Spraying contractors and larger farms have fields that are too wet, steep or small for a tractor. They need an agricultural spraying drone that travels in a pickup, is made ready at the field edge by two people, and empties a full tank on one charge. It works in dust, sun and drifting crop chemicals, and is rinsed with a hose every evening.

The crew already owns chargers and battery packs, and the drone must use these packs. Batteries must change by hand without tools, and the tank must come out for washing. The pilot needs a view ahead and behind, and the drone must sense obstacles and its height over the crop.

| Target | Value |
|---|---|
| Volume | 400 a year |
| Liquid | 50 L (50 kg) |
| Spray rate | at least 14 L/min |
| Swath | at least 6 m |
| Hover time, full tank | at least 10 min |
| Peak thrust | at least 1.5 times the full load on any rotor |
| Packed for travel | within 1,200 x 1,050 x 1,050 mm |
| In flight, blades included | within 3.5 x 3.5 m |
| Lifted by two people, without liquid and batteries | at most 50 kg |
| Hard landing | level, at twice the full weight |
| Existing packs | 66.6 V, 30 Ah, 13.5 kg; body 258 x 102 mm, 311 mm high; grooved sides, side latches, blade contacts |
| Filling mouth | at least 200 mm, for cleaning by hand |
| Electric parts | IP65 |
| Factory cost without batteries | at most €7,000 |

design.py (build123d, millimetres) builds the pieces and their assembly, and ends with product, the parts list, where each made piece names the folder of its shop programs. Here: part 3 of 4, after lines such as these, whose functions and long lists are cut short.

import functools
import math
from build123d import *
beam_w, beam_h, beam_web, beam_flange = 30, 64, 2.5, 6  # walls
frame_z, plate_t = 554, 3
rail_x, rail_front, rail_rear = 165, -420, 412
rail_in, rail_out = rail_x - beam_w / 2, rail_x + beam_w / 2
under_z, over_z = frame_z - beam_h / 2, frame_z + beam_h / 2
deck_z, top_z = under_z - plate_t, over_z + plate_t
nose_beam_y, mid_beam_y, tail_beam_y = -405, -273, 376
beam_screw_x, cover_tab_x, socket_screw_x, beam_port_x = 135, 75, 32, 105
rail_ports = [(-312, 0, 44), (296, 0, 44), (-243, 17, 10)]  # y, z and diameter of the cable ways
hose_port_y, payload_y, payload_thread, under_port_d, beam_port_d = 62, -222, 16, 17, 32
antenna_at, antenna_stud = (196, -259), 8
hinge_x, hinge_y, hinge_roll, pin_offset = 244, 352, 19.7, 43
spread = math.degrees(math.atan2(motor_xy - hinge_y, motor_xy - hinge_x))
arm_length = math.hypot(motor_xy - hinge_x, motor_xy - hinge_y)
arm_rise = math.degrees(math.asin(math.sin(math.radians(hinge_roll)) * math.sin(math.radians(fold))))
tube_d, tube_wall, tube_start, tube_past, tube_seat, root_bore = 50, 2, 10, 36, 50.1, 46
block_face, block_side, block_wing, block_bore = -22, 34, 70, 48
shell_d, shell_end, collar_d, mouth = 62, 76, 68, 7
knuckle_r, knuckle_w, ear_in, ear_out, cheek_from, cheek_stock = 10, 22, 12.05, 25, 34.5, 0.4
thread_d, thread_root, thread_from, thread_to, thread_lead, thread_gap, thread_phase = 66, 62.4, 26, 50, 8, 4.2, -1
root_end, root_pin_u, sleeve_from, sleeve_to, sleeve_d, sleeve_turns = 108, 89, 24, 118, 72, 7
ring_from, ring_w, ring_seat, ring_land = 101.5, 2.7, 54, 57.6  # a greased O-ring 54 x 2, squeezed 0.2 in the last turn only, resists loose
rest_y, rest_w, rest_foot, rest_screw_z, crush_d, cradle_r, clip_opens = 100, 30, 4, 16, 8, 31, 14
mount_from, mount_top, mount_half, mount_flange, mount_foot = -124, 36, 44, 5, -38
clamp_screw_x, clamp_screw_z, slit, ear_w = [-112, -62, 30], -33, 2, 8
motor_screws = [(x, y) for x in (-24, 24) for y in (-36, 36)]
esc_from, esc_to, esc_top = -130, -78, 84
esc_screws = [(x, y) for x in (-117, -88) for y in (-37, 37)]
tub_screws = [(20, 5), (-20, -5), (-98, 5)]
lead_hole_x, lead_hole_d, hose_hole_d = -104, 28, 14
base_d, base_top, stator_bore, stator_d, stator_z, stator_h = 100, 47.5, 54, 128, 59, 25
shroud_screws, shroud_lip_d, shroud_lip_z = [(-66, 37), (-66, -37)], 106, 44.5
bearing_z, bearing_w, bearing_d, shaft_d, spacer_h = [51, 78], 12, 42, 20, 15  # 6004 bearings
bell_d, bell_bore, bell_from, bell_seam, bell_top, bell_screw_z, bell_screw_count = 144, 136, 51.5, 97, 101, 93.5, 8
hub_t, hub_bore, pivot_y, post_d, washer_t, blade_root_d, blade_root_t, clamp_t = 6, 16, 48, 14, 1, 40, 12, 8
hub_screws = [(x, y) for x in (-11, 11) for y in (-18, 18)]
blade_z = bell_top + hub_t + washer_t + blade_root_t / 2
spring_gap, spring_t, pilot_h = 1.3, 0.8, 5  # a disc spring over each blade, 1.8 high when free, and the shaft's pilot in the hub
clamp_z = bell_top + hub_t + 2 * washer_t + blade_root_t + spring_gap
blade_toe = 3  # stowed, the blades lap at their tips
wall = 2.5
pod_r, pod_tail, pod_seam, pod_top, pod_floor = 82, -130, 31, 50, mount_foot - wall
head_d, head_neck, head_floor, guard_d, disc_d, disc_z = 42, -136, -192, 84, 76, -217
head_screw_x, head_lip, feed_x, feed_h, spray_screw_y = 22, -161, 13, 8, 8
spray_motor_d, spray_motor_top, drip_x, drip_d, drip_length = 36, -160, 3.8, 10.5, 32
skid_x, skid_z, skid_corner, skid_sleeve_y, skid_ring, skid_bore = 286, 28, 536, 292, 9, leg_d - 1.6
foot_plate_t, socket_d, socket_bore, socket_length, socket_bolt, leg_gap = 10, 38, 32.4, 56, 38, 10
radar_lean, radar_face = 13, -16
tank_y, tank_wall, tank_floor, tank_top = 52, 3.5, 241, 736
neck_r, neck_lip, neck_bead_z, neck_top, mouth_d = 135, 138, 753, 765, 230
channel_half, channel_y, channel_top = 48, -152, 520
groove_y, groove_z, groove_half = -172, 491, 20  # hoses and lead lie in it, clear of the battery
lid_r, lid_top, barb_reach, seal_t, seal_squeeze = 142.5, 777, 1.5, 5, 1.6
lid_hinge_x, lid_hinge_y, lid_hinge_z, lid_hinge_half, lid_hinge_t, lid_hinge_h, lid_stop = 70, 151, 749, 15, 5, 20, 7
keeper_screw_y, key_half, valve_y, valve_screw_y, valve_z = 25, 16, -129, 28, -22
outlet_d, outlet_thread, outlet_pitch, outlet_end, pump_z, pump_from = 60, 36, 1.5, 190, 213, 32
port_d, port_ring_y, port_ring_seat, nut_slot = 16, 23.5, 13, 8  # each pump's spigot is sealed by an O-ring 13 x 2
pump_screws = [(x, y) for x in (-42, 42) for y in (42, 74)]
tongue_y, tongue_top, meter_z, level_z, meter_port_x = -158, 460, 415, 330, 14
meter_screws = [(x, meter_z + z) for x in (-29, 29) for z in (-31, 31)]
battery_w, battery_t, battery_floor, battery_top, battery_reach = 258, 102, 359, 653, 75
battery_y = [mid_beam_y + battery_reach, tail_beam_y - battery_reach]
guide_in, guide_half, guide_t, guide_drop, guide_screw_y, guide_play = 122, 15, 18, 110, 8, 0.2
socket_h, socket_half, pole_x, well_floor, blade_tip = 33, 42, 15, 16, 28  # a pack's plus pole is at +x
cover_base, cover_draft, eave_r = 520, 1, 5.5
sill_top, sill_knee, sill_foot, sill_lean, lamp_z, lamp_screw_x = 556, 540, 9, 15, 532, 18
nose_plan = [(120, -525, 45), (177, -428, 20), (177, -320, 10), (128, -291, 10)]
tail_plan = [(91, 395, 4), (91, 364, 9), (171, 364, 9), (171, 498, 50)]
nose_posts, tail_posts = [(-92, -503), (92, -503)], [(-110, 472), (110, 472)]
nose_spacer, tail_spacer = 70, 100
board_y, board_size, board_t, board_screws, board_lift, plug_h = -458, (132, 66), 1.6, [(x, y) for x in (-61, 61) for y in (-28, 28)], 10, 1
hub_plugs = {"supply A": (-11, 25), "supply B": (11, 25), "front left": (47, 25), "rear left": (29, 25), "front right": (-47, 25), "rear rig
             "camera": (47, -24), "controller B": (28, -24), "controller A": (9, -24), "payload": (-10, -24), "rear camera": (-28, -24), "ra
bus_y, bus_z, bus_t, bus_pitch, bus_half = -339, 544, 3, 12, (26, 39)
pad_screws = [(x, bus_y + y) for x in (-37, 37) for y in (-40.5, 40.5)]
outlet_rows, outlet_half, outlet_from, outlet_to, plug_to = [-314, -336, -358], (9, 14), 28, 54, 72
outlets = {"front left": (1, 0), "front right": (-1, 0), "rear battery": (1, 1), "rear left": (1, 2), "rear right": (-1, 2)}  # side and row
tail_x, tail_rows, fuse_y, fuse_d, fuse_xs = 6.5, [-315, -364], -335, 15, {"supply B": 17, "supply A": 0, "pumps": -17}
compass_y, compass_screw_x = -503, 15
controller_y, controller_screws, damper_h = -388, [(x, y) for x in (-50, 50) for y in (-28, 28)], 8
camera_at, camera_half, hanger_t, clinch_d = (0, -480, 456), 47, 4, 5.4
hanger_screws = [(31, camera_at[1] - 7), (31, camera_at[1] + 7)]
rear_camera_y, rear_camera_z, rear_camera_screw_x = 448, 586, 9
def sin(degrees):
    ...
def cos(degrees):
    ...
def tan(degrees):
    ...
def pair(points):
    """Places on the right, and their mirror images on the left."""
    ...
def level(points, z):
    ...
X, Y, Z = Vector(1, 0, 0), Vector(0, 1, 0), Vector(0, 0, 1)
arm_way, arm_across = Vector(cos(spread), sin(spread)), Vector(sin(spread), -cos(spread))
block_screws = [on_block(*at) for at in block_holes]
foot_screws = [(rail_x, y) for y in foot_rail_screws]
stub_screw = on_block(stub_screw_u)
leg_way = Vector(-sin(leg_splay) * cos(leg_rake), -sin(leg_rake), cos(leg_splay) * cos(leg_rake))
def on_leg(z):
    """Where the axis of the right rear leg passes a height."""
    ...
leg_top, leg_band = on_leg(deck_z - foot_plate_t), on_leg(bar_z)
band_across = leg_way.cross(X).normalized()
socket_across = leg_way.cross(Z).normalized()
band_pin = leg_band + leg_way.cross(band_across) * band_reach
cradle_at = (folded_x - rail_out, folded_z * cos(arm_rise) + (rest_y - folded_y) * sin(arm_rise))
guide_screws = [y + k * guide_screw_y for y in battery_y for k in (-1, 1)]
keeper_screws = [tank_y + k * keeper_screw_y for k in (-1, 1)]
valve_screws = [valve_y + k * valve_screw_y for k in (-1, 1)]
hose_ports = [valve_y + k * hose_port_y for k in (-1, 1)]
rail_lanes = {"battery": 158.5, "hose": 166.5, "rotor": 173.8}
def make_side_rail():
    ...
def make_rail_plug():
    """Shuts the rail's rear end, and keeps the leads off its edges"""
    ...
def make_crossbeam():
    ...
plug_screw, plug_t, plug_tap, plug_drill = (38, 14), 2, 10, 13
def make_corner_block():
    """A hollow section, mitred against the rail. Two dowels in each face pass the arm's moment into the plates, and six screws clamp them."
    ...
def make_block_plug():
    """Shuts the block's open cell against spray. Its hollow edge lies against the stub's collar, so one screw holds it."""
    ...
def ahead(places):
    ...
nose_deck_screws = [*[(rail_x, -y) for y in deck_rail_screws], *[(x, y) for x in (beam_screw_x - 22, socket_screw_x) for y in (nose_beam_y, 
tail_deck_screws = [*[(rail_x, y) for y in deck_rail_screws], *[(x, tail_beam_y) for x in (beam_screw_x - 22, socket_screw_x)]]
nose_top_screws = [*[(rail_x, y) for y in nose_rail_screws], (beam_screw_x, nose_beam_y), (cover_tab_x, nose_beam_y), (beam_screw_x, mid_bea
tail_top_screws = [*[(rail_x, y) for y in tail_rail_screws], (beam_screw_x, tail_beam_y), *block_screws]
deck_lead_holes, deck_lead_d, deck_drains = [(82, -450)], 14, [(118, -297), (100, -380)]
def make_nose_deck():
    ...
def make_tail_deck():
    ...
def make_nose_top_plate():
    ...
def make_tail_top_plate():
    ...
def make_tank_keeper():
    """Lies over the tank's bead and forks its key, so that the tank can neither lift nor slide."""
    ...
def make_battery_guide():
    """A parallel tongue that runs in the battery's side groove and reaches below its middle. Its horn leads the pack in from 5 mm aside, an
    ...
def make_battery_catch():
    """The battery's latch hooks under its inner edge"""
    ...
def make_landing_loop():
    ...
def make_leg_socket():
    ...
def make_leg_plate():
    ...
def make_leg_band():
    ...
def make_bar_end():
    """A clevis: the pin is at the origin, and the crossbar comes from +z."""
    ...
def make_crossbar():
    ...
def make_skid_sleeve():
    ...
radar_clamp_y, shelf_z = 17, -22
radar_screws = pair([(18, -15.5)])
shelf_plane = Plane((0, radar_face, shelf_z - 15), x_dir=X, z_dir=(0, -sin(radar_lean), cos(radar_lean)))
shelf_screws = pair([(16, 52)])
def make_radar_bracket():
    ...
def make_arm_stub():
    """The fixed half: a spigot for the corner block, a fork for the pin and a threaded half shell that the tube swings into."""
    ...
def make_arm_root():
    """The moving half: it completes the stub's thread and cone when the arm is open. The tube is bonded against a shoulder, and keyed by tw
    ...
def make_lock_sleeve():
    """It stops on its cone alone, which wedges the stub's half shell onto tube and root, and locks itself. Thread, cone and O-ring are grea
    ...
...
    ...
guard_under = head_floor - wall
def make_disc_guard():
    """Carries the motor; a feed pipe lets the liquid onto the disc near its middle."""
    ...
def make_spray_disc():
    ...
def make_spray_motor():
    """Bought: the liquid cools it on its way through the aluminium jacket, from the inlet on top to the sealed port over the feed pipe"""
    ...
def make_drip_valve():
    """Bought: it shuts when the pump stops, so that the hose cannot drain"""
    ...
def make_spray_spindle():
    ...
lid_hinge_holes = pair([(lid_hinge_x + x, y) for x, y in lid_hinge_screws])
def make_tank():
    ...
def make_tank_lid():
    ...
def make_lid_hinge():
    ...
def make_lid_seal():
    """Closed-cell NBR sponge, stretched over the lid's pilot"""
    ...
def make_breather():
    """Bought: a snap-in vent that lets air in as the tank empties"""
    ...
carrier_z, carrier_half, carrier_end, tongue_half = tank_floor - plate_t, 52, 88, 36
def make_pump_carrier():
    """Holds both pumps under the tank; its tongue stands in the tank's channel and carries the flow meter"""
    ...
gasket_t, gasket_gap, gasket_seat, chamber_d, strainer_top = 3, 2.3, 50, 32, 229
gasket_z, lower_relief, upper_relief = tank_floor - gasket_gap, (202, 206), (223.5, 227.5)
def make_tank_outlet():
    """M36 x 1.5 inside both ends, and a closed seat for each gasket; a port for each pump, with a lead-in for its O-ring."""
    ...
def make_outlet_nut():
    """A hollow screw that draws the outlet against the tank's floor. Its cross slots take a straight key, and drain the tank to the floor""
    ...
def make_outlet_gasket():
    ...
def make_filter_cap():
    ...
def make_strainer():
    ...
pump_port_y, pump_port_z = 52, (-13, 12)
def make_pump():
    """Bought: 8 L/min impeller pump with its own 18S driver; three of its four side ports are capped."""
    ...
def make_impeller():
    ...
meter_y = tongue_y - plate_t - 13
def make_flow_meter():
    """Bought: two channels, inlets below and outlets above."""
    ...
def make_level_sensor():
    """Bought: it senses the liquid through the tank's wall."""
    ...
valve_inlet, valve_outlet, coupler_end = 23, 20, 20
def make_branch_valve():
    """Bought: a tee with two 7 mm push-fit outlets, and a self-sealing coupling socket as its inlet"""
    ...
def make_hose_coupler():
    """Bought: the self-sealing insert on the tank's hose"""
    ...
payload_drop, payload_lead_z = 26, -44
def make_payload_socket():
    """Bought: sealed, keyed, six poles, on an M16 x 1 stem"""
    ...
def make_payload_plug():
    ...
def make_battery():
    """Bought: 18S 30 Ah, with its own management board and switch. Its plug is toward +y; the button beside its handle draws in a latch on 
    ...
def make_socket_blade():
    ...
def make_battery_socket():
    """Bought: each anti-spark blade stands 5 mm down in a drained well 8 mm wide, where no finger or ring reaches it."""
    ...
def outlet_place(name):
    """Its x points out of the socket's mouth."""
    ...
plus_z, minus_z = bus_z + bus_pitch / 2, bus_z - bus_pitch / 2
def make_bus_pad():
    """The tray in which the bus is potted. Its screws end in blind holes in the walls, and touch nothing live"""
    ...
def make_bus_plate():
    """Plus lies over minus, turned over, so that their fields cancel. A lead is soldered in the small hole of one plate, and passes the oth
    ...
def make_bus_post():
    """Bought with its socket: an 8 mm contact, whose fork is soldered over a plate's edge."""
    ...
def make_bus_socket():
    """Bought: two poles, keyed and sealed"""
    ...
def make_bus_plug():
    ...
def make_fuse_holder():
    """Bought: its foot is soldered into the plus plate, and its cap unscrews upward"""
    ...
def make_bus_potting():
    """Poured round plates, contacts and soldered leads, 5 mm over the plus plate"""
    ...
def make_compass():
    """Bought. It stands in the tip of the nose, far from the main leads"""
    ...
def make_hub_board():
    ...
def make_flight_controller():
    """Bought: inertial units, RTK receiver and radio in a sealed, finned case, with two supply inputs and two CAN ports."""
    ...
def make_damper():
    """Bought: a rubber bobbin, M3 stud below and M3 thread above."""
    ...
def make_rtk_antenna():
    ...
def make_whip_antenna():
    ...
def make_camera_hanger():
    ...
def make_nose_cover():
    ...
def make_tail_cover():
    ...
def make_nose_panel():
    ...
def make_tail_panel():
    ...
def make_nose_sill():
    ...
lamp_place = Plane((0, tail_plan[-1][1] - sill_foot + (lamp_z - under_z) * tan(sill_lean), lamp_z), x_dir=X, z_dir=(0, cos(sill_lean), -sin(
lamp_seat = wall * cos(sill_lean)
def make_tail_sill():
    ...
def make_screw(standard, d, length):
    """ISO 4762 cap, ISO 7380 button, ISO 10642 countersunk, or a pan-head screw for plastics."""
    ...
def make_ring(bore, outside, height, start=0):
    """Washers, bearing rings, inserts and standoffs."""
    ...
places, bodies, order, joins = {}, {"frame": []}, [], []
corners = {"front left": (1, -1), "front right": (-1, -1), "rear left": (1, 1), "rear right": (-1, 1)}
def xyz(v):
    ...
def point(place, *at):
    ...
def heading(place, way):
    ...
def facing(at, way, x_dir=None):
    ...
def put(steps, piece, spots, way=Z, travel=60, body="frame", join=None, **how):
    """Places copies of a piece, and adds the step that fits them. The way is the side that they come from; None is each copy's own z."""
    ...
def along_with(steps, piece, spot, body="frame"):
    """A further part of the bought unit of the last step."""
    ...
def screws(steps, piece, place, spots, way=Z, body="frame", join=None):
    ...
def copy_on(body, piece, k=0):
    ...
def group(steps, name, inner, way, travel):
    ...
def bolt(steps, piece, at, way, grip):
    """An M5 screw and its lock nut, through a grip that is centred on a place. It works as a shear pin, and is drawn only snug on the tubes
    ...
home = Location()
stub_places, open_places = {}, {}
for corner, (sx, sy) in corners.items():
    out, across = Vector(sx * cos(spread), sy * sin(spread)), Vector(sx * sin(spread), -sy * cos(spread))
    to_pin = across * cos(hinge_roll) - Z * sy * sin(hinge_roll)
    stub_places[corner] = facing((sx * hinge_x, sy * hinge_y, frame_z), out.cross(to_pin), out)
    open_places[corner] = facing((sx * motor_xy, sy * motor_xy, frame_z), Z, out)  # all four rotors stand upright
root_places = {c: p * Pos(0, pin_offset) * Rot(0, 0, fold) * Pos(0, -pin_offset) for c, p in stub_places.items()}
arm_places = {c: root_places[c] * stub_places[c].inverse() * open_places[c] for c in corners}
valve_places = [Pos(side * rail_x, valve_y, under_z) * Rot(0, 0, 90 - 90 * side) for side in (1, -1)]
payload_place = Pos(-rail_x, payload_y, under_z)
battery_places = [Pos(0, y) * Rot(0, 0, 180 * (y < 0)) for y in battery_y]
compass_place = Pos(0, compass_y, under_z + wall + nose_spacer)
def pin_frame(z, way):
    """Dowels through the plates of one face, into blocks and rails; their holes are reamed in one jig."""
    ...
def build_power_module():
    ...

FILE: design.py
# Screws that have no lock nut are set with medium threadlocker in metal; only the rotors' own and the root pins are listed as glued
def build_frame():
    nose_deck = put(order, "Nose deck", Pos(0, 0, deck_z))
    put(order, "Standoff M3x10", [Pos(x, board_y + y, deck_z) for x, y in board_screws], -Z, 20, join=(nose_deck, "press"))
    put(order, "Clinch nut M4", [Pos(at) for at in level(hanger_screws, under_z)], Z, 20, join=(nose_deck, "press"))
    put(order, "Deck grommet", [Pos(at) for at in level(pair(deck_lead_holes), deck_z)], join=(nose_deck, "snap"))
    for side in (1, -1):
        rail = put(order, "Side rail", Pos(side * rail_x, 0, frame_z), travel=100)
        put(order, "Rail grommet", facing((side * (rail_out - beam_web), rail_ports[2][0], frame_z + rail_ports[2][1]), X * side), None, join=(rail, "snap"))
        put(order, "Port grommet", facing((side * rail_in, rail_ports[0][0], frame_z), X * side), X * -side, join=(rail, "snap"))
        put(order, "Lead grommet", [Pos(side * rail_x, y, under_z) for y in hose_ports], -Z, join=(rail, "snap"))
        put(order, "Rail plug", facing((side * rail_x, rail_rear - 2, frame_z), Y, X * side) * Pos(0, 0, -2), Y, 30, join=(rail, "press"))
    nose_beam, mid_beam = put(order, "Crossbeam", [Pos(0, y, frame_z) for y in (nose_beam_y, mid_beam_y)], travel=100)
    for way in (1, -1):
        put(order, "Beam grommet", [facing(at, Y * way) for at in pair([(beam_port_x, nose_beam_y + way * (beam_w / 2 - beam_web), frame_z)])], None, 40, join=(nose_beam, "snap"))
    put(order, "Blank grommet", [facing(at, Y) for at in pair([(beam_port_x, mid_beam_y + beam_w / 2 - beam_web, frame_z)])], None, 40, join=(mid_beam, "snap"))
    screws(order, "Button screw M5x10", home, level(pair(nose_deck_screws), deck_z), -Z)
    put(order, "Tail deck", Pos(0, 0, deck_z), -Z)
    put(order, "Crossbeam", Pos(0, tail_beam_y, frame_z), travel=100)
    screws(order, "Button screw M5x10", home, level(pair(tail_deck_screws), deck_z), -Z)
    for corner, (sx, sy) in corners.items():
        out = heading(stub_places[corner], X)
        block = put(order, "Corner block", facing(stub_places[corner].position, Z * sx * sy, out), travel=100)
        put(order, "Arm stub", stub_places[corner], out, join=(block, "glue"))
        face, flip = places["Corner block"][-1], sx * sy
        put(order, "Block plug", face * facing((block_face + plug_t * (flip < 0), 0, 0), X * flip, Y), out, 150)
        screws(order, "Button screw M5x10", face, [(block_face + plug_t, plug_screw[0], flip * plug_screw[1])], X)
    pin_frame(deck_z, -Z)
    screws(order, "Button screw M5x10", home, level(pair(block_screws + ahead(block_screws)), deck_z), -Z)

    group(order, "power module", build_power_module(), Z, 100)
    screws(order, "Button screw M4x12", home, level(pad_screws, deck_z), -Z)
    put(order, "Hub board", Pos(0, board_y, deck_z + board_lift), travel=100)
    screws(order, "Button screw M3x8", Pos(0, board_y), level(board_screws, deck_z + board_lift + board_t))

    put(order, "Nose top plate", Pos(0, 0, over_z))
    put(order, "Tail top plate", Pos(0, 0, over_z))
    pin_frame(top_z, Z)
    screws(order, "Button screw M5x10", home, level(pair(nose_top_screws + tail_top_screws), top_z))
    screws(order, "Button screw M5x14", home, level(pair([stub_screw, *ahead([stub_screw])]), top_z))
    guides = [Pos(side * rail_x, y, top_z) * Rot(0, 0, 90 - 90 * side) for y in battery_y for side in (1, -1)]
    put(order, "Battery guide", guides, travel=140)
    put(order, "Battery catch", [place * Pos(0, 0, guide_t) for place in guides])
    screws(order, "Button screw M5x30", home, level(pair([(rail_x, y) for y in guide_screws]), top_z + guide_t + plate_t))
    for y in (mid_beam_y, tail_beam_y):
        put(order, "Battery socket", Pos(0, y, top_z))
        for side in (1, -1):
            along_with(order, "Socket blade", Pos(side * pole_x, y, top_z))
    screws(order, "Button screw M5x14", home, level(pair([(socket_screw_x, y) for y in (mid_beam_y, tail_beam_y)]), top_z + 4))
    screws(order, "Damper", Pos(0, controller_y), level(controller_screws, top_z))
    put(order, "Flight controller", Pos(0, controller_y, top_z + damper_h))
    screws(order, "Button screw M3x6", Pos(0, controller_y), level(controller_screws, top_z + damper_h + 3))
    screws(order, "RTK antenna", home, level(pair([antenna_at]), top_z))
    screws(order, "Whip antenna", home, level(pair([antenna_at]), deck_z), -Z)
    for z, way in ((over_z, -Z), (under_z, Z)):
        for side in (1, -1):
            nut = put([], "Antenna nut", facing((side * antenna_at[0], antenna_at[1], z), way, (side * arm_way.X, -arm_way.Y, 0)))
            order.append({"put": [nut], "path": [xyz(way * 8), [side * 80, 100, 0]]})
    put(order, "Rear camera", home, travel=100)
    screws(order, "Button screw M3x8", home, pair([(rear_camera_screw_x, rear_camera_y, deck_z)]), -Z)
    put(order, "Camera hanger", Pos(0, 0, deck_z), -Z)
    screws(order, "Button screw M4x10", home, level(hanger_screws, deck_z - hanger_t), -Z)
    put(order, "Front camera", Pos(camera_at), -X)
    for x, out in ((-32, 3), (0, 8), (32, 3)):
        along_with(order, "Lens", Pos(camera_at) * facing((x, -14.5 - out, 0), -Y))
    screws(order, "Button screw M5x10", Pos(camera_at), [(camera_half + hanger_t, 0, 0)], X)
    put(order, "Payload socket", payload_place, -Z)
    put(order, "Branch valve", valve_places, -Z)
    screws(order, "Button screw M5x10", home, level(pair([(rail_x, y) for y in valve_screws]), under_z - 4), -Z)

    for sx, sy in corners.values():
        place = Pos(sx * rail_out, -sy * rest_y, frame_z) * Rot(arm_rise + (sy > 0) * 180, 0, 0) * Rot(0, 0, 90 - 90 * sx)
        put(order, "Crush tube", [place * facing((-beam_w, 0, k * rest_screw_z), X) for k in (1, -1)], X * sx, 40)
        rest = put(order, "Arm rest", place, X * sx)
        put(order, "Lock nut M5", [place * facing((rest_foot + 0.2, 0, k * rest_screw_z), X, Y) for k in (1, -1)], heading(place, -Y), 30)
        screws(order, "Washer M5", place, [(-beam_w, 0, k * rest_screw_z) for k in (1, -1)], -X)
        screws(order, "Button screw M5x45", place, [(-beam_w - 1, 0, k * rest_screw_z) for k in (1, -1)], -X)
        clip = place * Rot(90, 0, 0) * Pos(*cradle_at) * Rot(0, 0, clip_opens)
        put(order, "Rest clip", clip, heading(clip, X), join=(rest, "glue"))
        places["Arm rest"][-1] = place * Rot(90, 0, 0)


radar_place = Pos(0, -band_pin.Y, band_pin.Z) * Rot(-radar_lean, 0, 0)


def build_gear():
    gear, bars = [], []
    for sx in (1, -1):
        steps, side = [], Rot(0, 0, 90 - 90 * sx)
        loop = put(steps, "Landing loop", side)
        for sy in (1, -1):
            flip = lambda v: Vector(sx * v.X, sy * v.Y, v.Z)
            put(steps, "Skid sleeve", facing((sx * skid_x, sy * skid_sleeve_y, skid_z), Y), flip(leg_way), join=(loop, "press"), along=loop)  # stretched on
            up, inward = flip(leg_way), flip(band_pin - leg_band).normalized()
            put(steps, "Leg band", facing(flip(leg_band), up, inward), up, 260)
            bolt(steps, "Cap screw M5x45", flip(leg_band), flip(band_across), socket_d)
            foot = []
            plate = put(foot, "Leg plate", Pos(0, 0, deck_z - foot_plate_t * (sx * sy > 0)) * facing((0, 0, 0), Z * sx * sy, X * sx))
            put(foot, "Leg socket", facing(flip(leg_top), up, (up * up.Z - Z).normalized()), -Z, join=(plate, "weld"))
            group(steps, f"leg socket {sx} {sy}", foot, up, 80)
            bolt(steps, "Cap screw M5x45", flip(leg_top - leg_way * socket_bolt), flip(socket_across), socket_d)
        bars.append(steps)
    group(gear, "left loop", bars[0], Z, 50)
    for sy in (-1, 1):
        steps = []
        bar = put(steps, "Crossbar", Pos(0, sy * band_pin.Y, band_pin.Z))
        if sy < 0:
            put(steps, "Radar bracket", radar_place, X, 220, join=(bar, "clamp"))
            screws(steps, "Cap screw M4x12", radar_place, pair([(14, radar_clamp_y, 6)]))
            put(steps, "Obstacle radar", radar_place, heading(radar_place, -Y))
            along_with(steps, "Radar window", radar_place)
            screws(steps, "Button screw M3x8", radar_place, [(x, radar_face + 3, z) for x, z in radar_screws], Y)
            shelf = radar_place * shelf_plane.location
            put(steps, "Ground radar", shelf, -Z)
            screws(steps, "Button screw M3x8", shelf, level(shelf_screws, 3))
        for sx in (1, -1):
            across = Vector(0, sy * band_across.Y, band_across.Z)
            put(steps, "Bar end", facing((sx * band_pin.X, sy * band_pin.Y, band_pin.Z), X * -sx, across.cross(X * -sx)), X * sx, join=(bar, "glue"))
        group(gear, f"crossbar {sy}", steps, -X, 60)
    group(gear, "right loop", bars[1], -X, 60)
    for sx, sy in corners.values():
        bolt(gear, "Cap screw M5x30", Vector(sx * band_pin.X, sy * band_pin.Y, band_pin.Z), Vector(0, sy * band_across.Y, band_across.Z), 23)
    group(order, "landing gear", gear, -Z, 250)
    screws(order, "Button screw M5x20", home, level(pair(foot_screws + ahead(foot_screws)), deck_z - foot_plate_t), -Z)
    screws(order, "Button screw M5x25", home, level(pair([stub_screw, *ahead([stub_screw])]), deck_z - foot_plate_t), -Z)


tank_place = Pos(0, tank_y)
pump_places = {name: tank_place * Pos(0, 0, pump_z) * Rot(0, 0, turn) for name, turn in (("rear pump", 0), ("front pump", 180))}


def build_tank():
    module, cap, steps = [], [], []
    put(module, "Pump carrier", tank_place)
    put(module, "Tank outlet", tank_place, -Z)
    for name, place in pump_places.items():
        pump = []
        put(pump, "Pump", place, heading(place, Y))
        along_with(pump, "Impeller", place, name)
        put(pump, "Pump ring", place * facing((0, port_ring_y, 0), -Y), None, 20)
        group(module, name, pump, heading(place, Y), 60)
        screws(module, "Countersunk screw M3x10", place, level(pump_screws, tank_floor - pump_z))
    put(module, "Strainer", tank_place, -Z, 80)
    put(module, "Outlet gasket", tank_place * Pos(0, 0, outlet_end - (gasket_t - gasket_gap) / 2), -Z)
    put(module, "Filter cap", tank_place, -Z)
    put(module, "Flow meter", tank_place, -Y)
    put(module, "Level sensor", tank_place, -Y)
    screws(module, "Button screw M3x6", tank_place, [(x, tongue_y - plate_t - 3, z) for x, z in meter_screws + pair([(17, level_z)])], -Y)
    put(module, "Outlet gasket", tank_place * Pos(0, 0, gasket_z - (gasket_t - gasket_gap) / 2))
    tank = put(steps, "Tank", tank_place)
    group(steps, "pump module", module, -Z, 260)
    put(steps, "Outlet nut", tank_place, travel=560)
    hinges = put(steps, "Lid hinge", [tank_place * Pos(side * lid_hinge_x, 0) for side in (1, -1)])
    screws(steps, "Button screw M4x30", tank_place, level(lid_hinge_holes, tank_top + lid_hinge_h))  # set in sealant, above the liquid
    for piece, z in (("Washer M4", tank_top - tank_wall), ("Lock nut M4", tank_top - tank_wall - 0.8)):
        for x, y in lid_hinge_holes:
            steps.append({"put": [put([], piece, tank_place * facing((x, y, z), -Z))], "path": [[0, 0, -14], [-x, -y, 0], [0, 0, 80]]})
    lid = put(cap, "Tank lid", tank_place, body="lid")
    put(cap, "Lid seal", tank_place * Pos(0, 0, neck_top), -Z, body="lid", join=(lid, "press"))
    put(cap, "Breather", tank_place * Pos(0, 0, lid_top - 6), body="lid", join=(lid, "snap"))
    group(steps, "lid", cap, Z, 60)
    for side, hinge in zip((1, -1), hinges):
        put(steps, "Lid pin", tank_place * facing((side * (lid_hinge_x - 17.5), lid_hinge_y, lid_hinge_z), X * side), None, join=(hinge, "press"))
    group(order, "tank", steps, Z, 520)
    put(order, "Tank keeper", [Pos(side * rail_x, tank_y, deck_z) * Rot(0, 0, 90 - 90 * side) for side in (1,)], X)
    put(order, "Tank keeper", Pos(-rail_x, tank_y, deck_z) * Rot(0, 0, 180), -X)
    screws(order, "Button screw M5x10", home, level(pair([(rail_x, y) for y in keeper_screws]), deck_z), -Z)
    for k, place in enumerate(valve_places):
        coupler = put([], "Hose coupler", place * facing((-valve_inlet, 0, valve_z), -X), join=(f"Branch valve-{k + 1}", "press"))  # on its O-ring
        order.append({"put": [coupler], "path": [xyz(heading(place, -X) * 40), [0, -50, 0], [0, 0, 300]]})
    put(order, "Payload plug", payload_place, -Z, 30, join=("Payload socket-1", "press"))  # on its seal


def build_covers():
    for end, posts, spacer, beam_y, face_y in (("Nose", nose_posts, nose_spacer, mid_beam_y, nose_plan[0][1]), ("Tail", tail_posts, tail_spacer, tail_beam_y, tail_plan[-1][1])):
        steps, way = [], math.copysign(1, face_y)
        put(order, end + " sill", home, Y * way)
        if end == "Tail":
            order.append({"put": [put([], "Status lamp", lamp_place)], "path": [xyz(heading(lamp_place, -Z) * 3), [0, 0, 8], [60, 0, 0], [0, 0, 100]]})
            screws(order, "Button screw M3x6", lamp_place, pair([(lamp_screw_x, 0, 0)]))
        else:
            feet, stand = pair([(compass_screw_x, compass_y)]), []
            put(stand, "Compass", compass_place)
            put(stand, f"Spacer M3x{spacer}", [Pos(x, y, under_z + wall) for x, y in feet], -Z)
            group(order, "compass", stand, Z, 120)
            screws(order, "Button screw M3x12", home, level(feet, deck_z), -Z)
        cover = put(steps, end + " cover", home)
        put(steps, "Insert M3x6", [facing((x, y, under_z + wall + spacer), -Z) for x, y in posts], -Z, 120, join=(cover, "press"))  # melted in
        put(steps, f"Spacer M3x{spacer}", [Pos(x, y, under_z + wall) for x, y in posts], -Z, 40)
        put(steps, end + " panel", facing((0, face_y, cover_base), (0, way * cos(cover_draft), sin(cover_draft)), X * -way), Y * way, join=(cover, "glue"))
        group(order, end.lower() + " cover", steps, Z, 160)
        screws(order, "Button screw M3x12", home, level(posts, deck_z), -Z)
        screws(order, "Button screw M5x12", home, pair([(cover_tab_x, beam_y, top_z + wall)]))


def build_motor(corner):
    """Stator and bell on their base."""
    at, arm, rotor, steps, bell = arm_places[corner], corner + " arm", corner + " rotor", [], []
    up = heading(at, Z)
    base = put(steps, "Motor base", at, up, body=arm)
    inner_rings = []
    for z in reversed(bearing_z):
        put(steps, "Bearing outer ring", at * Pos(0, 0, z), -up, 70, arm, (base, "press"))
        inner_rings.append(along_with(steps, "Bearing inner ring", at * Pos(0, 0, z), rotor))
        put(steps, "Bearing spacer", at * Pos(0, 0, z - spacer_h), -up, 60, arm, (base, "glue"))
        if z > bearing_z[0]:
            put(steps, "Shaft spacer", at * Pos(0, 0, z - spacer_h), -up, 60, rotor)
    put(steps, "Stator", at, up, 60, arm, (base, "glue"))
    along_with(steps, "Winding", at, arm)
    cap = put(bell, "Bell cap", at, up, body=rotor)
    shaft = put(bell, "Motor shaft", at, up, 70, rotor, (cap, "press"))
    put(bell, "Magnet ring", at, -up, 60, rotor)
    for way in bell_screw_ways:
        screws(bell, "Button screw M3x8", at, [way * (bell_d / 2 - 1.5) + Z * bell_screw_z], way, rotor)
    group(steps, corner + " bell", bell, up, 70)
    joins.extend([ring, shaft, "press"] for ring in inner_rings)
    put(steps, "Shaft washer", at * Pos(0, 0, bearing_z[0]), -up, 40, rotor)
    screws(steps, "Button screw M6x14", at, [(0, 0, bearing_z[0] - 3)], -Z, rotor, (shaft, "glue"))  # it carries thrust only: the torque goes from the cap to the hub by four screws off the axis
    put(steps, "Blade hub", at * Pos(0, 0, bell_top), up, 40, rotor)
    screws(steps, "Cap screw M5x12", at, level(hub_screws, bell_top + hub_t), Z, rotor, (cap, "glue"))
    return steps


def build_spray_head(corner):
    at, arm, disc, steps = arm_places[corner], corner + " arm", corner + " disc", []
    up = heading(at, Z)
    put(steps, "Disc guard", at, up, body=arm)
    put(steps, "Spray motor", at, up, 70, arm)
    along_with(steps, "Spray spindle", at, disc)
    screws(steps, "Button screw M3x8", at, [(0, side * spray_screw_y, guard_under) for side in (1, -1)], -Z, arm)
    put(steps, "Drip valve", at * Pos(drip_x, 0, spray_motor_top), up, 20, arm)
    shell = put(steps, "Head shell", at, up, 80, arm)
    screws(steps, "Tapping screw 2.9x9.5", at, pair([(head_screw_x, 0, guard_under)]), -Z, arm)
    put(steps, "Spray disc", at, -up, 30, disc)
    screws(steps, "Lock nut M4", at, [(0, 0, disc_z - 2)], -Z, disc)
    stalk = put(steps, "Stalk", at, up, 40, arm, (shell, "glue"))
    put(steps, "Stalk foot", at, up, 40, arm, (stalk, "glue"))
    return steps


def build_arm(corner):
    at, root_at, stub_at, arm, steps = arm_places[corner], root_places[corner], stub_places[corner], corner + " arm", []
    up, out, pin_way = heading(at, Z), heading(at, X), heading(stub_at, Z)
    root = put(steps, "Arm root", root_at, up, body=arm)
    for side in (1, -1):
        put(steps, "Hinge bush", root_at * facing((0, pin_offset, side * knuckle_w / 2), Z * side), None, 30, arm, (root, "press"))
    put(steps, "Lock ring", root_at * facing((ring_from + ring_w / 2, 0, 0), X), None, 20, arm)
    tube = put(steps, "Arm tube", at, out, 130, arm, (root, "glue"))
    screws(steps, "Root pin", at, [(root_pin_u - arm_length, tube_d / 2 - tube_wall + 5.2, 0)], Y, arm, (root, "glue"))
    screws(steps, "Root pin", at, [(root_pin_u - arm_length, -tube_d / 2 + tube_wall - 5.2, 0)], -Y, arm, (root, "glue"))
    put(steps, "Lock sleeve", root_at, out, body=corner + " lock")
    steps[-1] = {"put": steps[-1]["put"], "path": [xyz(out * 32), xyz(out * arm_length)], "lead": thread_lead, "at": xyz(root_at.position)}
    put(steps, "Pod collar", at * facing((pod_tail - 0.2, 0, 0), -X), out, 200, arm, (tube, "press"))
    put(steps, "Motor mount", at, out, 180, arm, (tube, "clamp"))  # a jig's pin in the spigot's hole clocks it while the screws are drawn
    screws(steps, "Cap screw M4x18", at, [(x, -slit / 2 - ear_w, clamp_screw_z) for x in clamp_screw_x], -Y, arm)
    put(steps, "Pod shroud", at, up, 60, arm)
    screws(steps, "Tapping screw 2.9x13", at, level(shroud_screws, mount_top - mount_flange), -Z, arm)
    group(steps, corner + " motor", build_motor(corner), up, 60)
    screws(steps, "Cap screw M6x16", at, level(motor_screws, mount_top - mount_flange), -Z, arm)
    put(steps, "Speed controller", at, up, 60, arm)
    screws(steps, "Cap screw M4x12", at, level(esc_screws, mount_top - mount_flange), -Z, arm)
    put(steps, "Pod tub", at, -up, 100, arm)
    screws(steps, "Button screw M4x12", at, level(tub_screws[2:], pod_floor), -Z, arm)
    group(steps, corner + " spray head", build_spray_head(corner), -up, 40)
    screws(steps, "Button screw M4x16", at, level(tub_screws[:2], foot_under), -Z, arm)
    group(order, arm, steps, heading(root_at, -Y), 350)
    top = math.copysign(1, pin_way.Z)
    screws(order, "Hinge pin", stub_at, [(0, pin_offset, top * ear_out)], Z * top)
    order[-1]["travel"] = 75
    screws(order, "Washer M6", stub_at, [(0, pin_offset, -top * ear_out)], -Z * top)
    screws(order, "Lock nut M6", stub_at, [(0, pin_offset, -top * (ear_out + 1.6))], -Z * top)


def build_blades(corner):
    at, rotor, (sx, sy) = arm_places[corner], corner + " rotor", corners[corner]
    up, pivots = heading(at, Z), {"blade A": pivot_y, "blade B": -pivot_y}
    put(order, "Blade washer", [at * Pos(0, y, bell_top + hub_t) for y in pivots.values()], up, 30, rotor)
    for name, y in sorted(pivots.items(), key=lambda p: p[1] * sx * sy):
        put(order, "Blade CCW" if sx * sy > 0 else "Blade CW", at * Pos(0, y, blade_z) * Rot(0, 0, 180 + math.copysign(blade_toe, y)), up, 60, f"{corner} {name}")
    put(order, "Blade washer", [at * Pos(0, y, clamp_z - spring_gap - washer_t) for y in pivots.values()], up, 30, rotor)
    put(order, "Blade spring", [at * Pos(0, y, clamp_z - spring_gap) for y in pivots.values()], up, 30, rotor)
    put(order, "Clamp plate", at * Pos(0, 0, clamp_z), up, 30, rotor)
    screws(order, "Countersunk screw M8x25", at, [(0, y, clamp_z + clamp_t) for y in pivots.values()], Z, rotor, (copy_on(rotor, "Blade hub"), "glue"))


build_frame()
build_gear()
build_tank()
for corner in reversed(corners):
    build_arm(corner)
for k, name in enumerate(outlets):
    plug = put([], "Bus plug", outlet_place(name), join=(f"Bus socket-{k + 1}", "press"))  # on its seal
    order.append({"put": [plug], "path": [xyz(heading(outlet_place(name), X) * 30), [0, 0, 100]]})
build_covers()
for corner in reversed(corners):
    build_blades(corner)
for k, place in enumerate(battery_places):
    pack = put(order, "Battery", place, travel=320)
    joins.extend([pack, f"Battery catch-{2 * k + n}", "snap"] for n in (1, 2))  # unlatched by hand, it lifts out of its guides

# ---------------------------------------------------------------- cables and hoses
# Main rail, 66.6 V (75.6 V full), 250 A at hover and 670 A for seconds: both batteries in parallel on the potted bus plates, by 25 mm2 leads; every plus lead runs beside its minus.
#   Each pack has its own fuse, protection and switch, and closes that switch only within 1 V of the other pack.
#   Each rotor: speed controller, 60 A at hover and 165 A at peak, by two 16 mm2 leads through its arm, on a keyed plug; three 8 mm2 phase leads to the winding.
#   Each spray disc: 2.7 A from its speed controller's fused driver, by a lead down the stalk.
#   Three branches, each fused on the plus plate for 10 kA: supply A, 2 A; supply B, 2 A; both pumps, 16 A (4.6 A, and 9.6 A at peak), straight to the payload socket by 2.5 mm2.
# 12 V rails, four step-down converters of 1 A on the hub board. From supply A: the flight controller's first input, 0.67 A, and nothing else.
#   From supply B: its second input, 0.67 A; both cameras and the status lamp, 0.71 A; radars, flow meter and level sensor, 0.39 A. The compass takes 5 V from the flight controller by its own lead.
# Each rotor has its own PWM throttle core, with CAN 1 as its second channel; CAN 2 serves pumps, radars and sensors. Both are stars at 250 kbit/s, ended at the hub. Each camera has a video core.
# Plugs that fit each other have the same pins, and all are sealed.
# There is no stop button: the handset disarms the rotors, and each battery's switch cuts the main rail.
#   On the ground without the handset's signal, the flight controller is set to stop the rotors by itself.
# Spray, 8 L/min from each pump against about 1.8 bar: hose 8 x 6 through the flow meter to a self-sealing coupling, then an unbroken hose 7 x 5 to the anti-drip valve of each of the two heads on that side.
# The tank lifts out once its keepers, both couplings and the payload plug are undone.
# Each loom has a braided sleeve through rail and hinge, and 100 mm of slack that bows inside the tube when the arm is open

cables = []
red, dark, hose = "#8c1d18 plastic", "black rubber", "#26282b plastic"
pole_finish = {1: red, -1: dark}


def bent(corner_points, d, place=home, body="frame"):
    """Points and directions along straight runs whose corners are bent at three diameters, or down to two where the run is short"""
    spots = [point(place, *Vector(p)) for p in corner_points]
    ways = [(b - a).normalized() for a, b in zip(spots, spots[1:])]
    runs = [(b - a).length for a, b in zip(spots, spots[1:])]
    wants = [0, *[3.1 * d * tan(a.get_angle(b) / 2) for a, b in zip(ways, ways[1:])], 0]
    through = [(spots[0], ways[0])]
    for k in range(1, len(spots) - 1):
        reach = wants[k] * min(1, *(runs[j] / (wants[j] + wants[j + 1]) for j in (k - 1, k)))
        through += [(spots[k] - ways[k - 1] * reach, ways[k - 1]), (spots[k] + ways[k] * reach, ways[k])]
    through.append((spots[-1], ways[-1]))
    return [[body, xyz(at), xyz(way)] for k, (at, way) in enumerate(through) if k in (0, len(through) - 1) or min((at - through[k - 1][0]).length, (at - spots[-1]).length) > 1.5]


def cable(d, finish, *runs):
    cables.append({"d": d, "finish": finish, "through": [spot for run in runs for spot in run]})


def lead(d, finish, corner_points, side=1, place=home, body="frame"):
    cable(d, finish, bent([(side * x, y, z) for x, y, z in corner_points], d, place, body))


plug_top, controller_z = deck_z + board_lift + board_t + plug_h, top_z + damper_h + 13
battery_lane, hose_lane, rotor_lane = rail_lanes.values()
hose_z, hose_lane_z, upper_lane_z = under_z + valve_z, {-1: 541, 1: 547.5}, 566.7


def from_outlet(name, pole, run):
    """Straight out of a power plug; plus lies over minus."""
    return [(x, outlet_rows[outlets[name][1]], bus_z + pole * bus_pitch / 2) for x in (plug_to, plug_to + run)]


def on_plug(name, side, z):
    """From a height, down into a plug of the hub board."""
    x, y = side * hub_plugs[name][0], board_y + hub_plugs[name][1]
    return [(x, y, z), (x, y, plug_top)]


def to_plug(name, side, lane, turn_y, z):
    """Through the nose beam's port in a lane beside its axis, and up over the board."""
    x, height = beam_port_x + lane[0], frame_z + lane[1]
    return [(x, nose_beam_y + 25, height), (x, turn_y, height), (beam_port_x - 36, (turn_y + board_y + hub_plugs[name][1]) / 2, z), *on_plug(name, side, z)]


for corner, (sx, sy) in corners.items():
    at, arm, front = arm_places[corner], corner + " arm", sy < 0
    flip = lambda p: (sx * p[0], p[1], p[2])

    def through_arm(d, finish, aside, up, in_frame, turn_x, in_pod):
        """From the frame through stub, hinge and tube; the lane lies beside the axis, away from the pin, and above it."""
        y = aside * sx * sy
        on_stub = lambda u: point(open_places[corner], u - arm_length, y, up)
        turn = on_stub((turn_x - hinge_x + aside * sin(spread)) / cos(spread))
        cable(d, finish, bent([*map(flip, in_frame), (turn.X, turn.Y, in_frame[-1][2]), on_stub(block_face), on_stub(-mouth)], d), bent([(tube_start - arm_length, y, up), (-170, y, up), *in_pod(y)], d, at, arm))

    for pole in (1, -1):
        if front:
            run, turn_x = [*from_outlet(corner, pole, 12 - pole * 2), (114 - pole * 4, -308 + pole * 5, upper_lane_z), (150, -311 + pole * 4, upper_lane_z)], 186 - pole * 2
        else:
            z, turn_x = frame_z + pole * 3.7, rotor_lane - 3.8 * (1 + pole)
            run = [*from_outlet(corner, pole, 10), (136, -329, z), (rotor_lane, -324, z), (rotor_lane, 170 - pole * 25, z), (turn_x, 215 - pole * 25, upper_lane_z)]
        through_arm(7, pole_finish[pole], sy * pole * 3.7, 7, run, turn_x, lambda y: [(lead_hole_x - 4, y, 7), (lead_hole_x - 4, y, mount_top)])
    if front:
        run, turn_x = [*to_plug(corner, sx, (6, -7), -432, 566)[::-1], (139, -352, 535), (139, -319, 538)], 193
    else:
        run, turn_x = [*to_plug(corner, sx, (0, -10), -440, 572)[::-1], (130, -352, 531), (130, -311, 535), (battery_lane, -305, 540), (battery_lane, -172, 540), (hose_lane, -150, 540), (hose_lane, -125, 559), (hose_lane, 130, 559), (hose_lane, 160, 554)], hose_lane
    through_arm(4, dark, 4 if front else 0, -8 if front else 0.5, run, turn_x, lambda y: [(-135, y, -2), (lead_hole_x + 4, 0, -2), (lead_hole_x + 4, 0, mount_top)])
    port, z = valve_y + sy * hose_port_y, hose_lane_z[sy]
    run = [(rail_x, valve_y + sy * valve_outlet, hose_z), (rail_x, port - sy * 3, hose_z), (hose_lane, port + sy * 3, z), *([(rotor_lane, -218, z), (rotor_lane - 1, -307, z)] if front else [(hose_lane, 250, z)])]
    through_arm(7, hose, -4, -8, run, 200 if front else hose_lane, lambda y: [(-85, y, -8), (-40, 0, 0), (1.6, 0, 0), (1.6, 0, -70), (drip_x, 0, -100), (drip_x, 0, spray_motor_top + drip_length)])
    y = 5 * sx * sy
    lead(3, dark, [(lead_hole_x + 10, y, mount_top), (lead_hole_x + 10, y, -12), (-40, y, -12), (-3.5, 0, -12), (-3.5, 0, -70), (-5.5, 0, -100), (-5.5, 0, spray_motor_top)], place=at, body=arm)
    for y in (-8, 0, 8):
        lead(5, dark, [(esc_to, y, 40), (-57, y, 40), (-57, y, stator_z - 3)], place=at, body=arm)

socket_z = top_z + 11

for pole, finish in pole_finish.items():
    front_x, rear_x = (point(place, pole * pole_x, battery_reach, 0).X for place in battery_places)  # the front pack is turned round, so its plus lies at -x
    x, plate_z = -pole * tail_x, bus_z + pole * bus_pitch / 2 + bus_t / 2
    lead(9, finish, [(front_x, mid_beam_y - 14, socket_z), (x, tail_rows[0], socket_z), (x, tail_rows[0], plate_z)])
    z, y = frame_z + pole * 4.6, 424 - pole * 4.7
    lead(9, finish, [(rear_x, tail_beam_y + 14, socket_z), (rear_x, y, socket_z), (66, y, socket_z), (112, y + 22, z + 20), (battery_lane, y + 22, z), (battery_lane, -315, z), (122, -318, z), *from_outlet("rear battery", pole, 14)[::-1]])

for name, side, run in (("supply A", -1, [(0, -356, 572), (70, -372, 572), *to_plug("supply A", -1, (-7, 6), -448, 579)]),
                        ("supply B", 1, [(17, -356, 572), (70, -372, 572), *to_plug("supply B", 1, (-7, 6), -448, 579)]),
                        ("pumps", -1, [(17, -362, 566), (128, -350, 572), (128, -308, 556), (battery_lane, -305, 556), (battery_lane, -255, 556), (rail_x - 1, payload_y + 3, 556), (rail_x - 1, payload_y + 3, under_z + beam_flange)])):
    z, core_x = run[0][2], side * (tail_x + fuse_xs[name] / 8)
    lead(6 if name == "pumps" else 4, dark, [(side * fuse_xs[name], fuse_y - fuse_d / 2, z), *run], side)
    lead(2, dark, [(core_x, tail_rows[1], minus_z + bus_t / 2), (core_x, tail_rows[1], z), *run[1:]], side)  # the minus core, which joins the same sheath
lead(4, dark, [(rail_x, payload_y - 3, under_z + beam_flange), (rail_x, payload_y - 3, 548), (battery_lane, -260, 548), (battery_lane, -300, 548), (122, -303, 540), (122, -330, 529), (112, -362, 534), *to_plug("payload", -1, (0, 0), -462, 585)], -1)

groove_lane, channel_lane, loom_z = tank_y + groove_y - 7, tank_y + channel_y - 12, under_z + payload_lead_z


def to_payload_plug(side, rise, aside):
    """One of the tank's four leads, from where it rises in the channel; those of the left side cross behind the hoses, and all four share a sleeve along the groove."""
    x, y, z = -rail_x - aside, groove_lane + aside, loom_z + 2.6 * side
    across = [(rise, channel_lane + aside + 2), (-20 - aside, channel_lane + aside + 2), (-42 - aside, y)] if side > 0 else [(-rise, y)]
    return [(side * u, v, z) for u, v in [*across, (x, y), (x, payload_y + 24)]]


for side in (1, -1):
    for k, start in enumerate((top_z - antenna_stud, deck_z + antenna_stud)):
        z, y, x = frame_z + rail_ports[2][1] + 1.4, rail_ports[2][0] + 2.8 * k - 1.4, 171 - 4 * k
        turn_y, plug_y = -314 + 4 * k, controller_y + 5 + 10 * k
        lead(2.5, dark, [(*antenna_at, start), (*antenna_at, z - 4 * k), (antenna_at[0] - 4 + 4 * k, y, z - 1.4), (x, y, z - 1.4), (x, -280, z), (x, turn_y, z), (122 - 4 * k, turn_y, z), (100 - 6 * k, -336, 596), (84 - 8 * k, plug_y, controller_z), (52, plug_y, controller_z)], side)
    port_y, port_z = tank_y - side * pump_port_y, pump_z + pump_port_z[1]
    lead(8, hose, [(72, port_y, port_z), (98, port_y, port_z), (92, -50, 236), (58, tank_y + meter_y, 240), (meter_port_x, tank_y + meter_y, 292), (meter_port_x, tank_y + meter_y, meter_z - 37)], side)
    lead(8, hose, [(meter_port_x, tank_y + meter_y, meter_z + 37), (meter_port_x, tank_y + meter_y, hose_z), (70, groove_lane, hose_z), (rail_x - valve_inlet - coupler_end, valve_y, hose_z)], side)
    pump_end = [(45, tank_y + side * pump_from, pump_z), (45, tank_y, pump_z), (76, tank_y, 234), (74, -40, 236), (60, -108, 238), (42, channel_lane - 2, 264), (42, channel_lane, 440)]
    lead(5, dark, [*pump_end, *to_payload_plug(side, 42, -1.5 * side)], side)
    sensor_end = [(35, -124, meter_z), (44, -124, meter_z), (40, -122, 446), (35, -112, 464)] if side > 0 else [(0, -122, level_z), (0, -131, level_z), (0, -131, level_z + 20), (30, -131, level_z + 35), (40, -130, level_z + 55)]
    lead(3, dark, [*sensor_end, *to_payload_plug(side, sensor_end[-1][0], 2.6 * side)], side)

hole_x, hole_y = deck_lead_holes[0]
for name, side, start in (("camera", 1, [(20, camera_at[1] + 16, camera_at[2]), (20, hole_y + 6, camera_at[2]), (hole_x, hole_y, 490)]),
                          ("radar", -1, [(31, -band_pin.Y - 22, band_pin.Z + 16), (52, -band_pin.Y - 22, band_pin.Z + 16), (80, -band_pin.Y, band_pin.Z + 12), (150, -band_pin.Y, band_pin.Z + 15),
                                         (on_leg(360).X - 23, -on_leg(360).Y, 360), (on_leg(490).X - 27, -on_leg(490).Y, 490), (hole_x, hole_y, 498)])):
    lead(4, dark, [*start, (hole_x, hole_y, 536), (hole_x - 6, board_y - 24, 550), (66, board_y - 24, 566), *on_plug(name, side, 566)], side)
shelf_side = point(radar_place * shelf_plane.location, -28, 30, -7)
lead(3, dark, [tuple(shelf_side), (-44, shelf_side.Y, shelf_side.Z), (-44, -band_pin.Y - 26, band_pin.Z - 12), (-31, -band_pin.Y - 26, band_pin.Z - 12)])
lead(3, dark, [(15, rear_camera_y, frame_z), (battery_lane, rear_camera_y - 6, frame_z), (battery_lane, -120, frame_z), (battery_lane, -180, 562), (battery_lane, -318, 561), (140, -323, 563), (138, -358, 563), *to_plug("rear camera", -1, (6, 6), -470, 575)], -1)
lamp_side = point(lamp_place, lamp_screw_x + 4, 0, -lamp_seat - 4)
lead(3, dark, [tuple(lamp_side), (36, lamp_side.Y, lamp_side.Z), (36, rear_camera_y, lamp_side.Z), (15, rear_camera_y, lamp_side.Z)])
for name, side in (("controller A", -1), ("controller B", 1)):
    lead(5, dark, [(52, controller_y - 15, controller_z), (72, controller_y - 15, controller_z), (72, -455, 600), *on_plug(name, side, 594)], side)
lead(3, dark, [(0, compass_y + 10, compass_place.position.Z + 5), (0, -470, compass_place.position.Z + 5), (0, -445, controller_z), (0, controller_y - 36, controller_z)])

# ---------------------------------------------------------------- the list of pieces

black, anodised, grey, steel = "#1b1b1c plastic", "#1d1d1f anodised", "#8f9092 plastic", "stainless steel"
alloy, nylon, dark_zinc = "aluminium 6061-T6", "PA6-GF30", "#242426 paint"
bright_screws = ("Cap screw M5x30", "Button screw M3x8", "Button screw M5x10")
shapes, pieces = {}, {}


def made(name, maker, material, finish, **more):
    shapes[name] = maker
    pieces[name] = {"folder": name.lower().replace(" ", "_"), "material": material, "finish": finish, **more}


def bought(name, maker, what, finish=None, grams=None, **more):
    shapes[name] = maker
    pieces[name] = {"bought": what, **({"finish": finish} if finish else {}), **({"grams": grams} if grams else {}), **more}


def threads(spots, way, d, depth, male=False, pitch=None):
    pitch = pitch or {3: 0.5, 4: 0.7, 5: 0.8, 6: 1}[d]
    return [{"male": male, "d": d, "pitch": pitch, "from": xyz(at), "to": xyz(Vector(at) + way * depth)} for at in spots]


def fastener(name, standard, d, length):
    bought(name, lambda: make_screw(standard, d, length), f"TAPPING {d}x{length}" if standard == "TAPPING" else f"{standard} M{d}x{length}", None if name in bright_screws else dark_zinc)


made("Side rail", make_side_rail, alloy, anodised)
made("Crossbeam", make_crossbeam, alloy, anodised)
made("Corner block", make_corner_block, alloy, anodised)
made("Block plug", make_block_plug, alloy, anodised)
made("Nose deck", make_nose_deck, alloy, anodised)
made("Tail deck", make_tail_deck, alloy, anodised)
made("Nose top plate", make_nose_top_plate, alloy, anodised)
made("Tail top plate", make_tail_top_plate, alloy, anodised)
made("Tank keeper", make_tank_keeper, alloy, anodised)
made("Battery guide", make_battery_guide, "acetal (POM)", black)
made("Battery catch", make_battery_catch, alloy, anodised)
made("Rail plug", make_rail_plug, "rubber EPDM", "black rubber")
made("Landing loop", make_landing_loop, alloy, anodised)
made("Leg socket", make_leg_socket, alloy, anodised)
made("Leg plate", make_leg_plate, alloy, anodised)
made("Leg band", make_leg_band, alloy, anodised)
made("Bar end", make_bar_end, alloy, anodised)
made("Crossbar", make_crossbar, alloy, anodised)
made("Skid sleeve", make_skid_sleeve, "rubber EPDM", "black rubber")
made("Radar bracket", make_radar_bracket, alloy, anodised)
made("Arm stub", make_arm_stub, alloy, anodised)
made("Arm root", make_arm_root, alloy, anodised)
made("Lock sleeve", make_lock_sleeve, alloy, anodised)
made("Hinge bush", make_hinge_bush, "phosphor bronze", "bronze")
made("Arm rest", make_arm_rest, nylon, black)
made("Rest clip", make_rest_clip, "rubber EPDM", "black rubber")
made("Motor mount", make_motor_mount, alloy, anodised)
made("Motor base", make_motor_base, alloy, anodised)
made("Bearing spacer", make_bearing_spacer, alloy, "aluminium")
made("Shaft spacer", make_shaft_spacer, alloy, "aluminium")
made("Motor shaft", make_motor_shaft, "stainless steel 420", steel)
made("Shaft washer", make_shaft_washer, "stainless steel 304", steel)
made("Bell cap", make_bell_cap, alloy, anodised)
made("Blade hub", make_blade_hub, "aluminium 7075-T6", anodised)
made("Clamp plate", make_clamp_plate, alloy, anodised)
made("Blade washer", make_blade_washer, "acetal (POM)", black)
made("Pod tub", make_pod_tub, "ASA", black)
made("Pod shroud", make_pod_shroud, "ASA", black)
made("Pod collar", make_pod_collar, "rubber EPDM", "black rubber")
made("Stalk foot", make_stalk_foot, nylon, black)
made("Stalk", make_stalk, alloy, anodised)
made("Head shell", make_head_shell, nylon, black)
made("Disc guard", make_disc_guard, nylon, black)
made("Spray disc", make_spray_disc, "acetal (POM)", black)
made("Tank", make_tank, "HDPE", "#a4a5a6 plastic")
made("Tank lid", make_tank_lid, "PP", black)
made("Lid seal", make_lid_seal, "foam", "black rubber")  # NBR sponge
made("Lid hinge", make_lid_hinge, alloy, anodised)
made("Pump carrier", make_pump_carrier, "aluminium 5052-H32", "#555657 anodised")
made("Tank outlet", make_tank_outlet, "acetal (POM)", black, threads=threads([(0, 0, gasket_z)], -Z, outlet_thread, 11, pitch=outlet_pitch) + threads([(0, 0, outlet_end + gasket_gap)], Z, outlet_thread, 9.7, pitch=outlet_pitch))
made("Outlet nut", make_outlet_nut, "acetal (POM)", black, threads=threads([(0, 0, strainer_top)], Z, outlet_thread, 12, True, outlet_pitch))
made("Filter cap", make_filter_cap, "acetal (POM)", black, threads=threads([(0, 0, outlet_end + 11)], -Z, outlet_thread, 9.5, True, outlet_pitch))
made("Outlet gasket", make_outlet_gasket, "rubber FKM", "black rubber")
made("Bus pad", make_bus_pad, "phenolic laminate", "#6b4226 plastic")
made("Bus plate", make_bus_plate, "copper", "tin")
made("Hub board", make_hub_board, "FR4", "green")
made("Camera hanger", make_camera_hanger, "aluminium 5052-H32", anodised)
made("Nose cover", make_nose_cover, "ASA", grey)
made("Tail cover", make_tail_cover, "ASA", grey)
made("Nose panel", make_nose_panel, "ASA", "#222223 plastic")
made("Tail panel", make_tail_panel, "ASA", "#222223 plastic")
made("Nose sill", make_nose_sill, "ASA", black)
made("Tail sill", make_tail_sill, "ASA", black)

bought("Arm tube", make_arm_tube, "carbon fibre tube 50 x 46, cut and drilled", "#232325 plastic", 350, material="carbon fibre")
bought("Blade CCW", make_blade_ccw, "folding propeller blade 56 x 20 inch, CCW, carbon-filled nylon", "#262627 plastic", 280, material=nylon)
bought("Blade CW", make_blade_cw, "folding propeller blade 56 x 20 inch, CW, carbon-filled nylon", "#262627 plastic", 280, material=nylon)
bought("Stator", make_stator, "frameless outrunner stator 128 x 25, 36 slots, 45 rpm/V, 18S, 11 kW peak", "dark grey steel", 850)
bought("Winding", make_winding, pieces["Stator"]["bought"], "copper", 400)
bought("Magnet ring", make_magnet_ring, "frameless outrunner rotor 144 x 45.5, 42 magnets", anodised, 520)
bought("Bearing outer ring", lambda: make_ring(27.1, bearing_d, bearing_w), "BEARING 6004")
bought("Bearing inner ring", lambda: make_ring(shaft_d, 27, bearing_w), "BEARING 6004")
bought("Speed controller", make_speed_controller, "FOC speed controller 18S 200 A, potted, PWM and CAN, with fused 250 W spray disc driver", anodised, 420, threads=threads(level(esc_screws, mount_top), Z, 4, 10))
bought("Spray motor", make_spray_motor, "sealed brushless spray disc motor 36 x 32 with liquid-cooled jacket, 18S 200 W", "aluminium", 115,
       threads=threads([(0, side * spray_screw_y, head_floor) for side in (1, -1)], Z, 3, 6) + threads([(drip_x, 0, spray_motor_top)], -Z, 8, 5, pitch=0.75))
bought("Drip valve", make_drip_valve, "anti-drip check valve 0.3 bar, FKM seat, M8 x 0.75 to 5 mm barb", black, 5, threads=threads([(0, 0, 0)], -Z, 8, 5, True, 0.75))
bought("Spray spindle", make_spray_spindle, pieces["Spray motor"]["bought"], steel, 7, threads=threads([(0, 0, disc_z - 1.5)], -Z, 4, 6, True))
bought("Pump", make_pump, "brushless impeller pump 8 L/min at 2 bar with motor and driver, 18S 150 W", black, 620, threads=threads(level(pump_screws, carrier_z - pump_z), -Z, 3, 9))
bought("Impeller", make_impeller, pieces["Pump"]["bought"], "white plastic", 30)
bought("Flow meter", make_flow_meter, "two-channel flow meter, 12 V", "#2c3038 plastic", 130)
bought("Level sensor", make_level_sensor, "non-contact level sensor, 12 V", black, 15)
bought("Branch valve", make_branch_valve, "tee with valved quick-coupling socket and two push-fit outlets for 7 mm hose, FKM seals", black, 35)
bought("Hose coupler", make_hose_coupler, "valved quick-coupling insert with 6 mm barb, FKM seals", black, 6)
bought("Payload socket", make_payload_socket, "sealed circular panel socket, 2 x 20 A and 4 x 5 A, M16 x 1, IP67", black, 14, threads=threads([(0, 0, 0)], Z, payload_thread, beam_flange, True, 1))
bought("Payload plug", make_payload_plug, "sealed angled circular plug, 2 x 20 A and 4 x 5 A, IP67", black, 20)
bought("Strainer", make_strainer, "mesh strainer 26 x 45", steel, 10)
bought("Breather", make_breather, "snap-in two-way vent and relief valve, 12 mm", black, 3)
bought("Battery", make_battery, "lithium battery pack 18S 66.6 V 30 Ah with protection board, thermistors, fuse and switch", "#3d3e40 plastic", 13500)
bought("Battery socket", make_battery_socket, "shrouded anti-spark battery blade socket 350 A, floating blades", black, 90)
bought("Socket blade", make_socket_blade, pieces["Battery socket"]["bought"], "copper", 11)
bought("Bus socket", make_bus_socket, "keyed two-pole power socket, 8 mm contacts, 200 A, 400 A for 10 s, IP67", "#c98a12 plastic", 9)
bought("Bus post", make_bus_post, pieces["Bus socket"]["bought"], "brass", 8)
bought("Bus plug", make_bus_plug, "keyed two-pole power plug, 8 mm contacts, 200 A, 400 A for 10 s, IP67", "#c98a12 plastic", 24)
for name, amps in (("Avionics", 2), ("Pump", 16)):
    bought(name + " fuse", make_fuse_holder, f"sealed fuse holder with ceramic fuse 6.3 x 32, {amps} A, breaks 10 kA at 250 V DC", black, 16)
bought("Bus potting", make_bus_potting, "polyurethane potting resin, flame retardant", black, 190)
bought("Compass", make_compass, "sealed compass module, 5 V", black, 10, threads=threads(pair([(compass_screw_x, 0, 0)]), Z, 3, 6))
bought("Flight controller", make_flight_controller, "sealed flight controller with IMU, RTK receiver and radio, two supply inputs, 12 V 8 W", "#6d7074 paint", 260)
bought("Damper", make_damper, "vibration damper 10 x 8, M3", "black rubber", 2, threads=threads([(0, 0, 0)], -Z, 3, plate_t, True) + threads([(0, 0, damper_h)], -Z, 3, 4))
bought("RTK antenna", make_rtk_antenna, "helical RTK antenna, M8 x 0.75 foot", black, 35, threads=threads([(0, 0, 0)], -Z, 8, antenna_stud, True, 0.75))
bought("Whip antenna", make_whip_antenna, "2.4 GHz whip antenna, M8 x 0.75 foot", black, 12, threads=threads([(0, 0, 0)], -Z, 8, antenna_stud, True, 0.75))
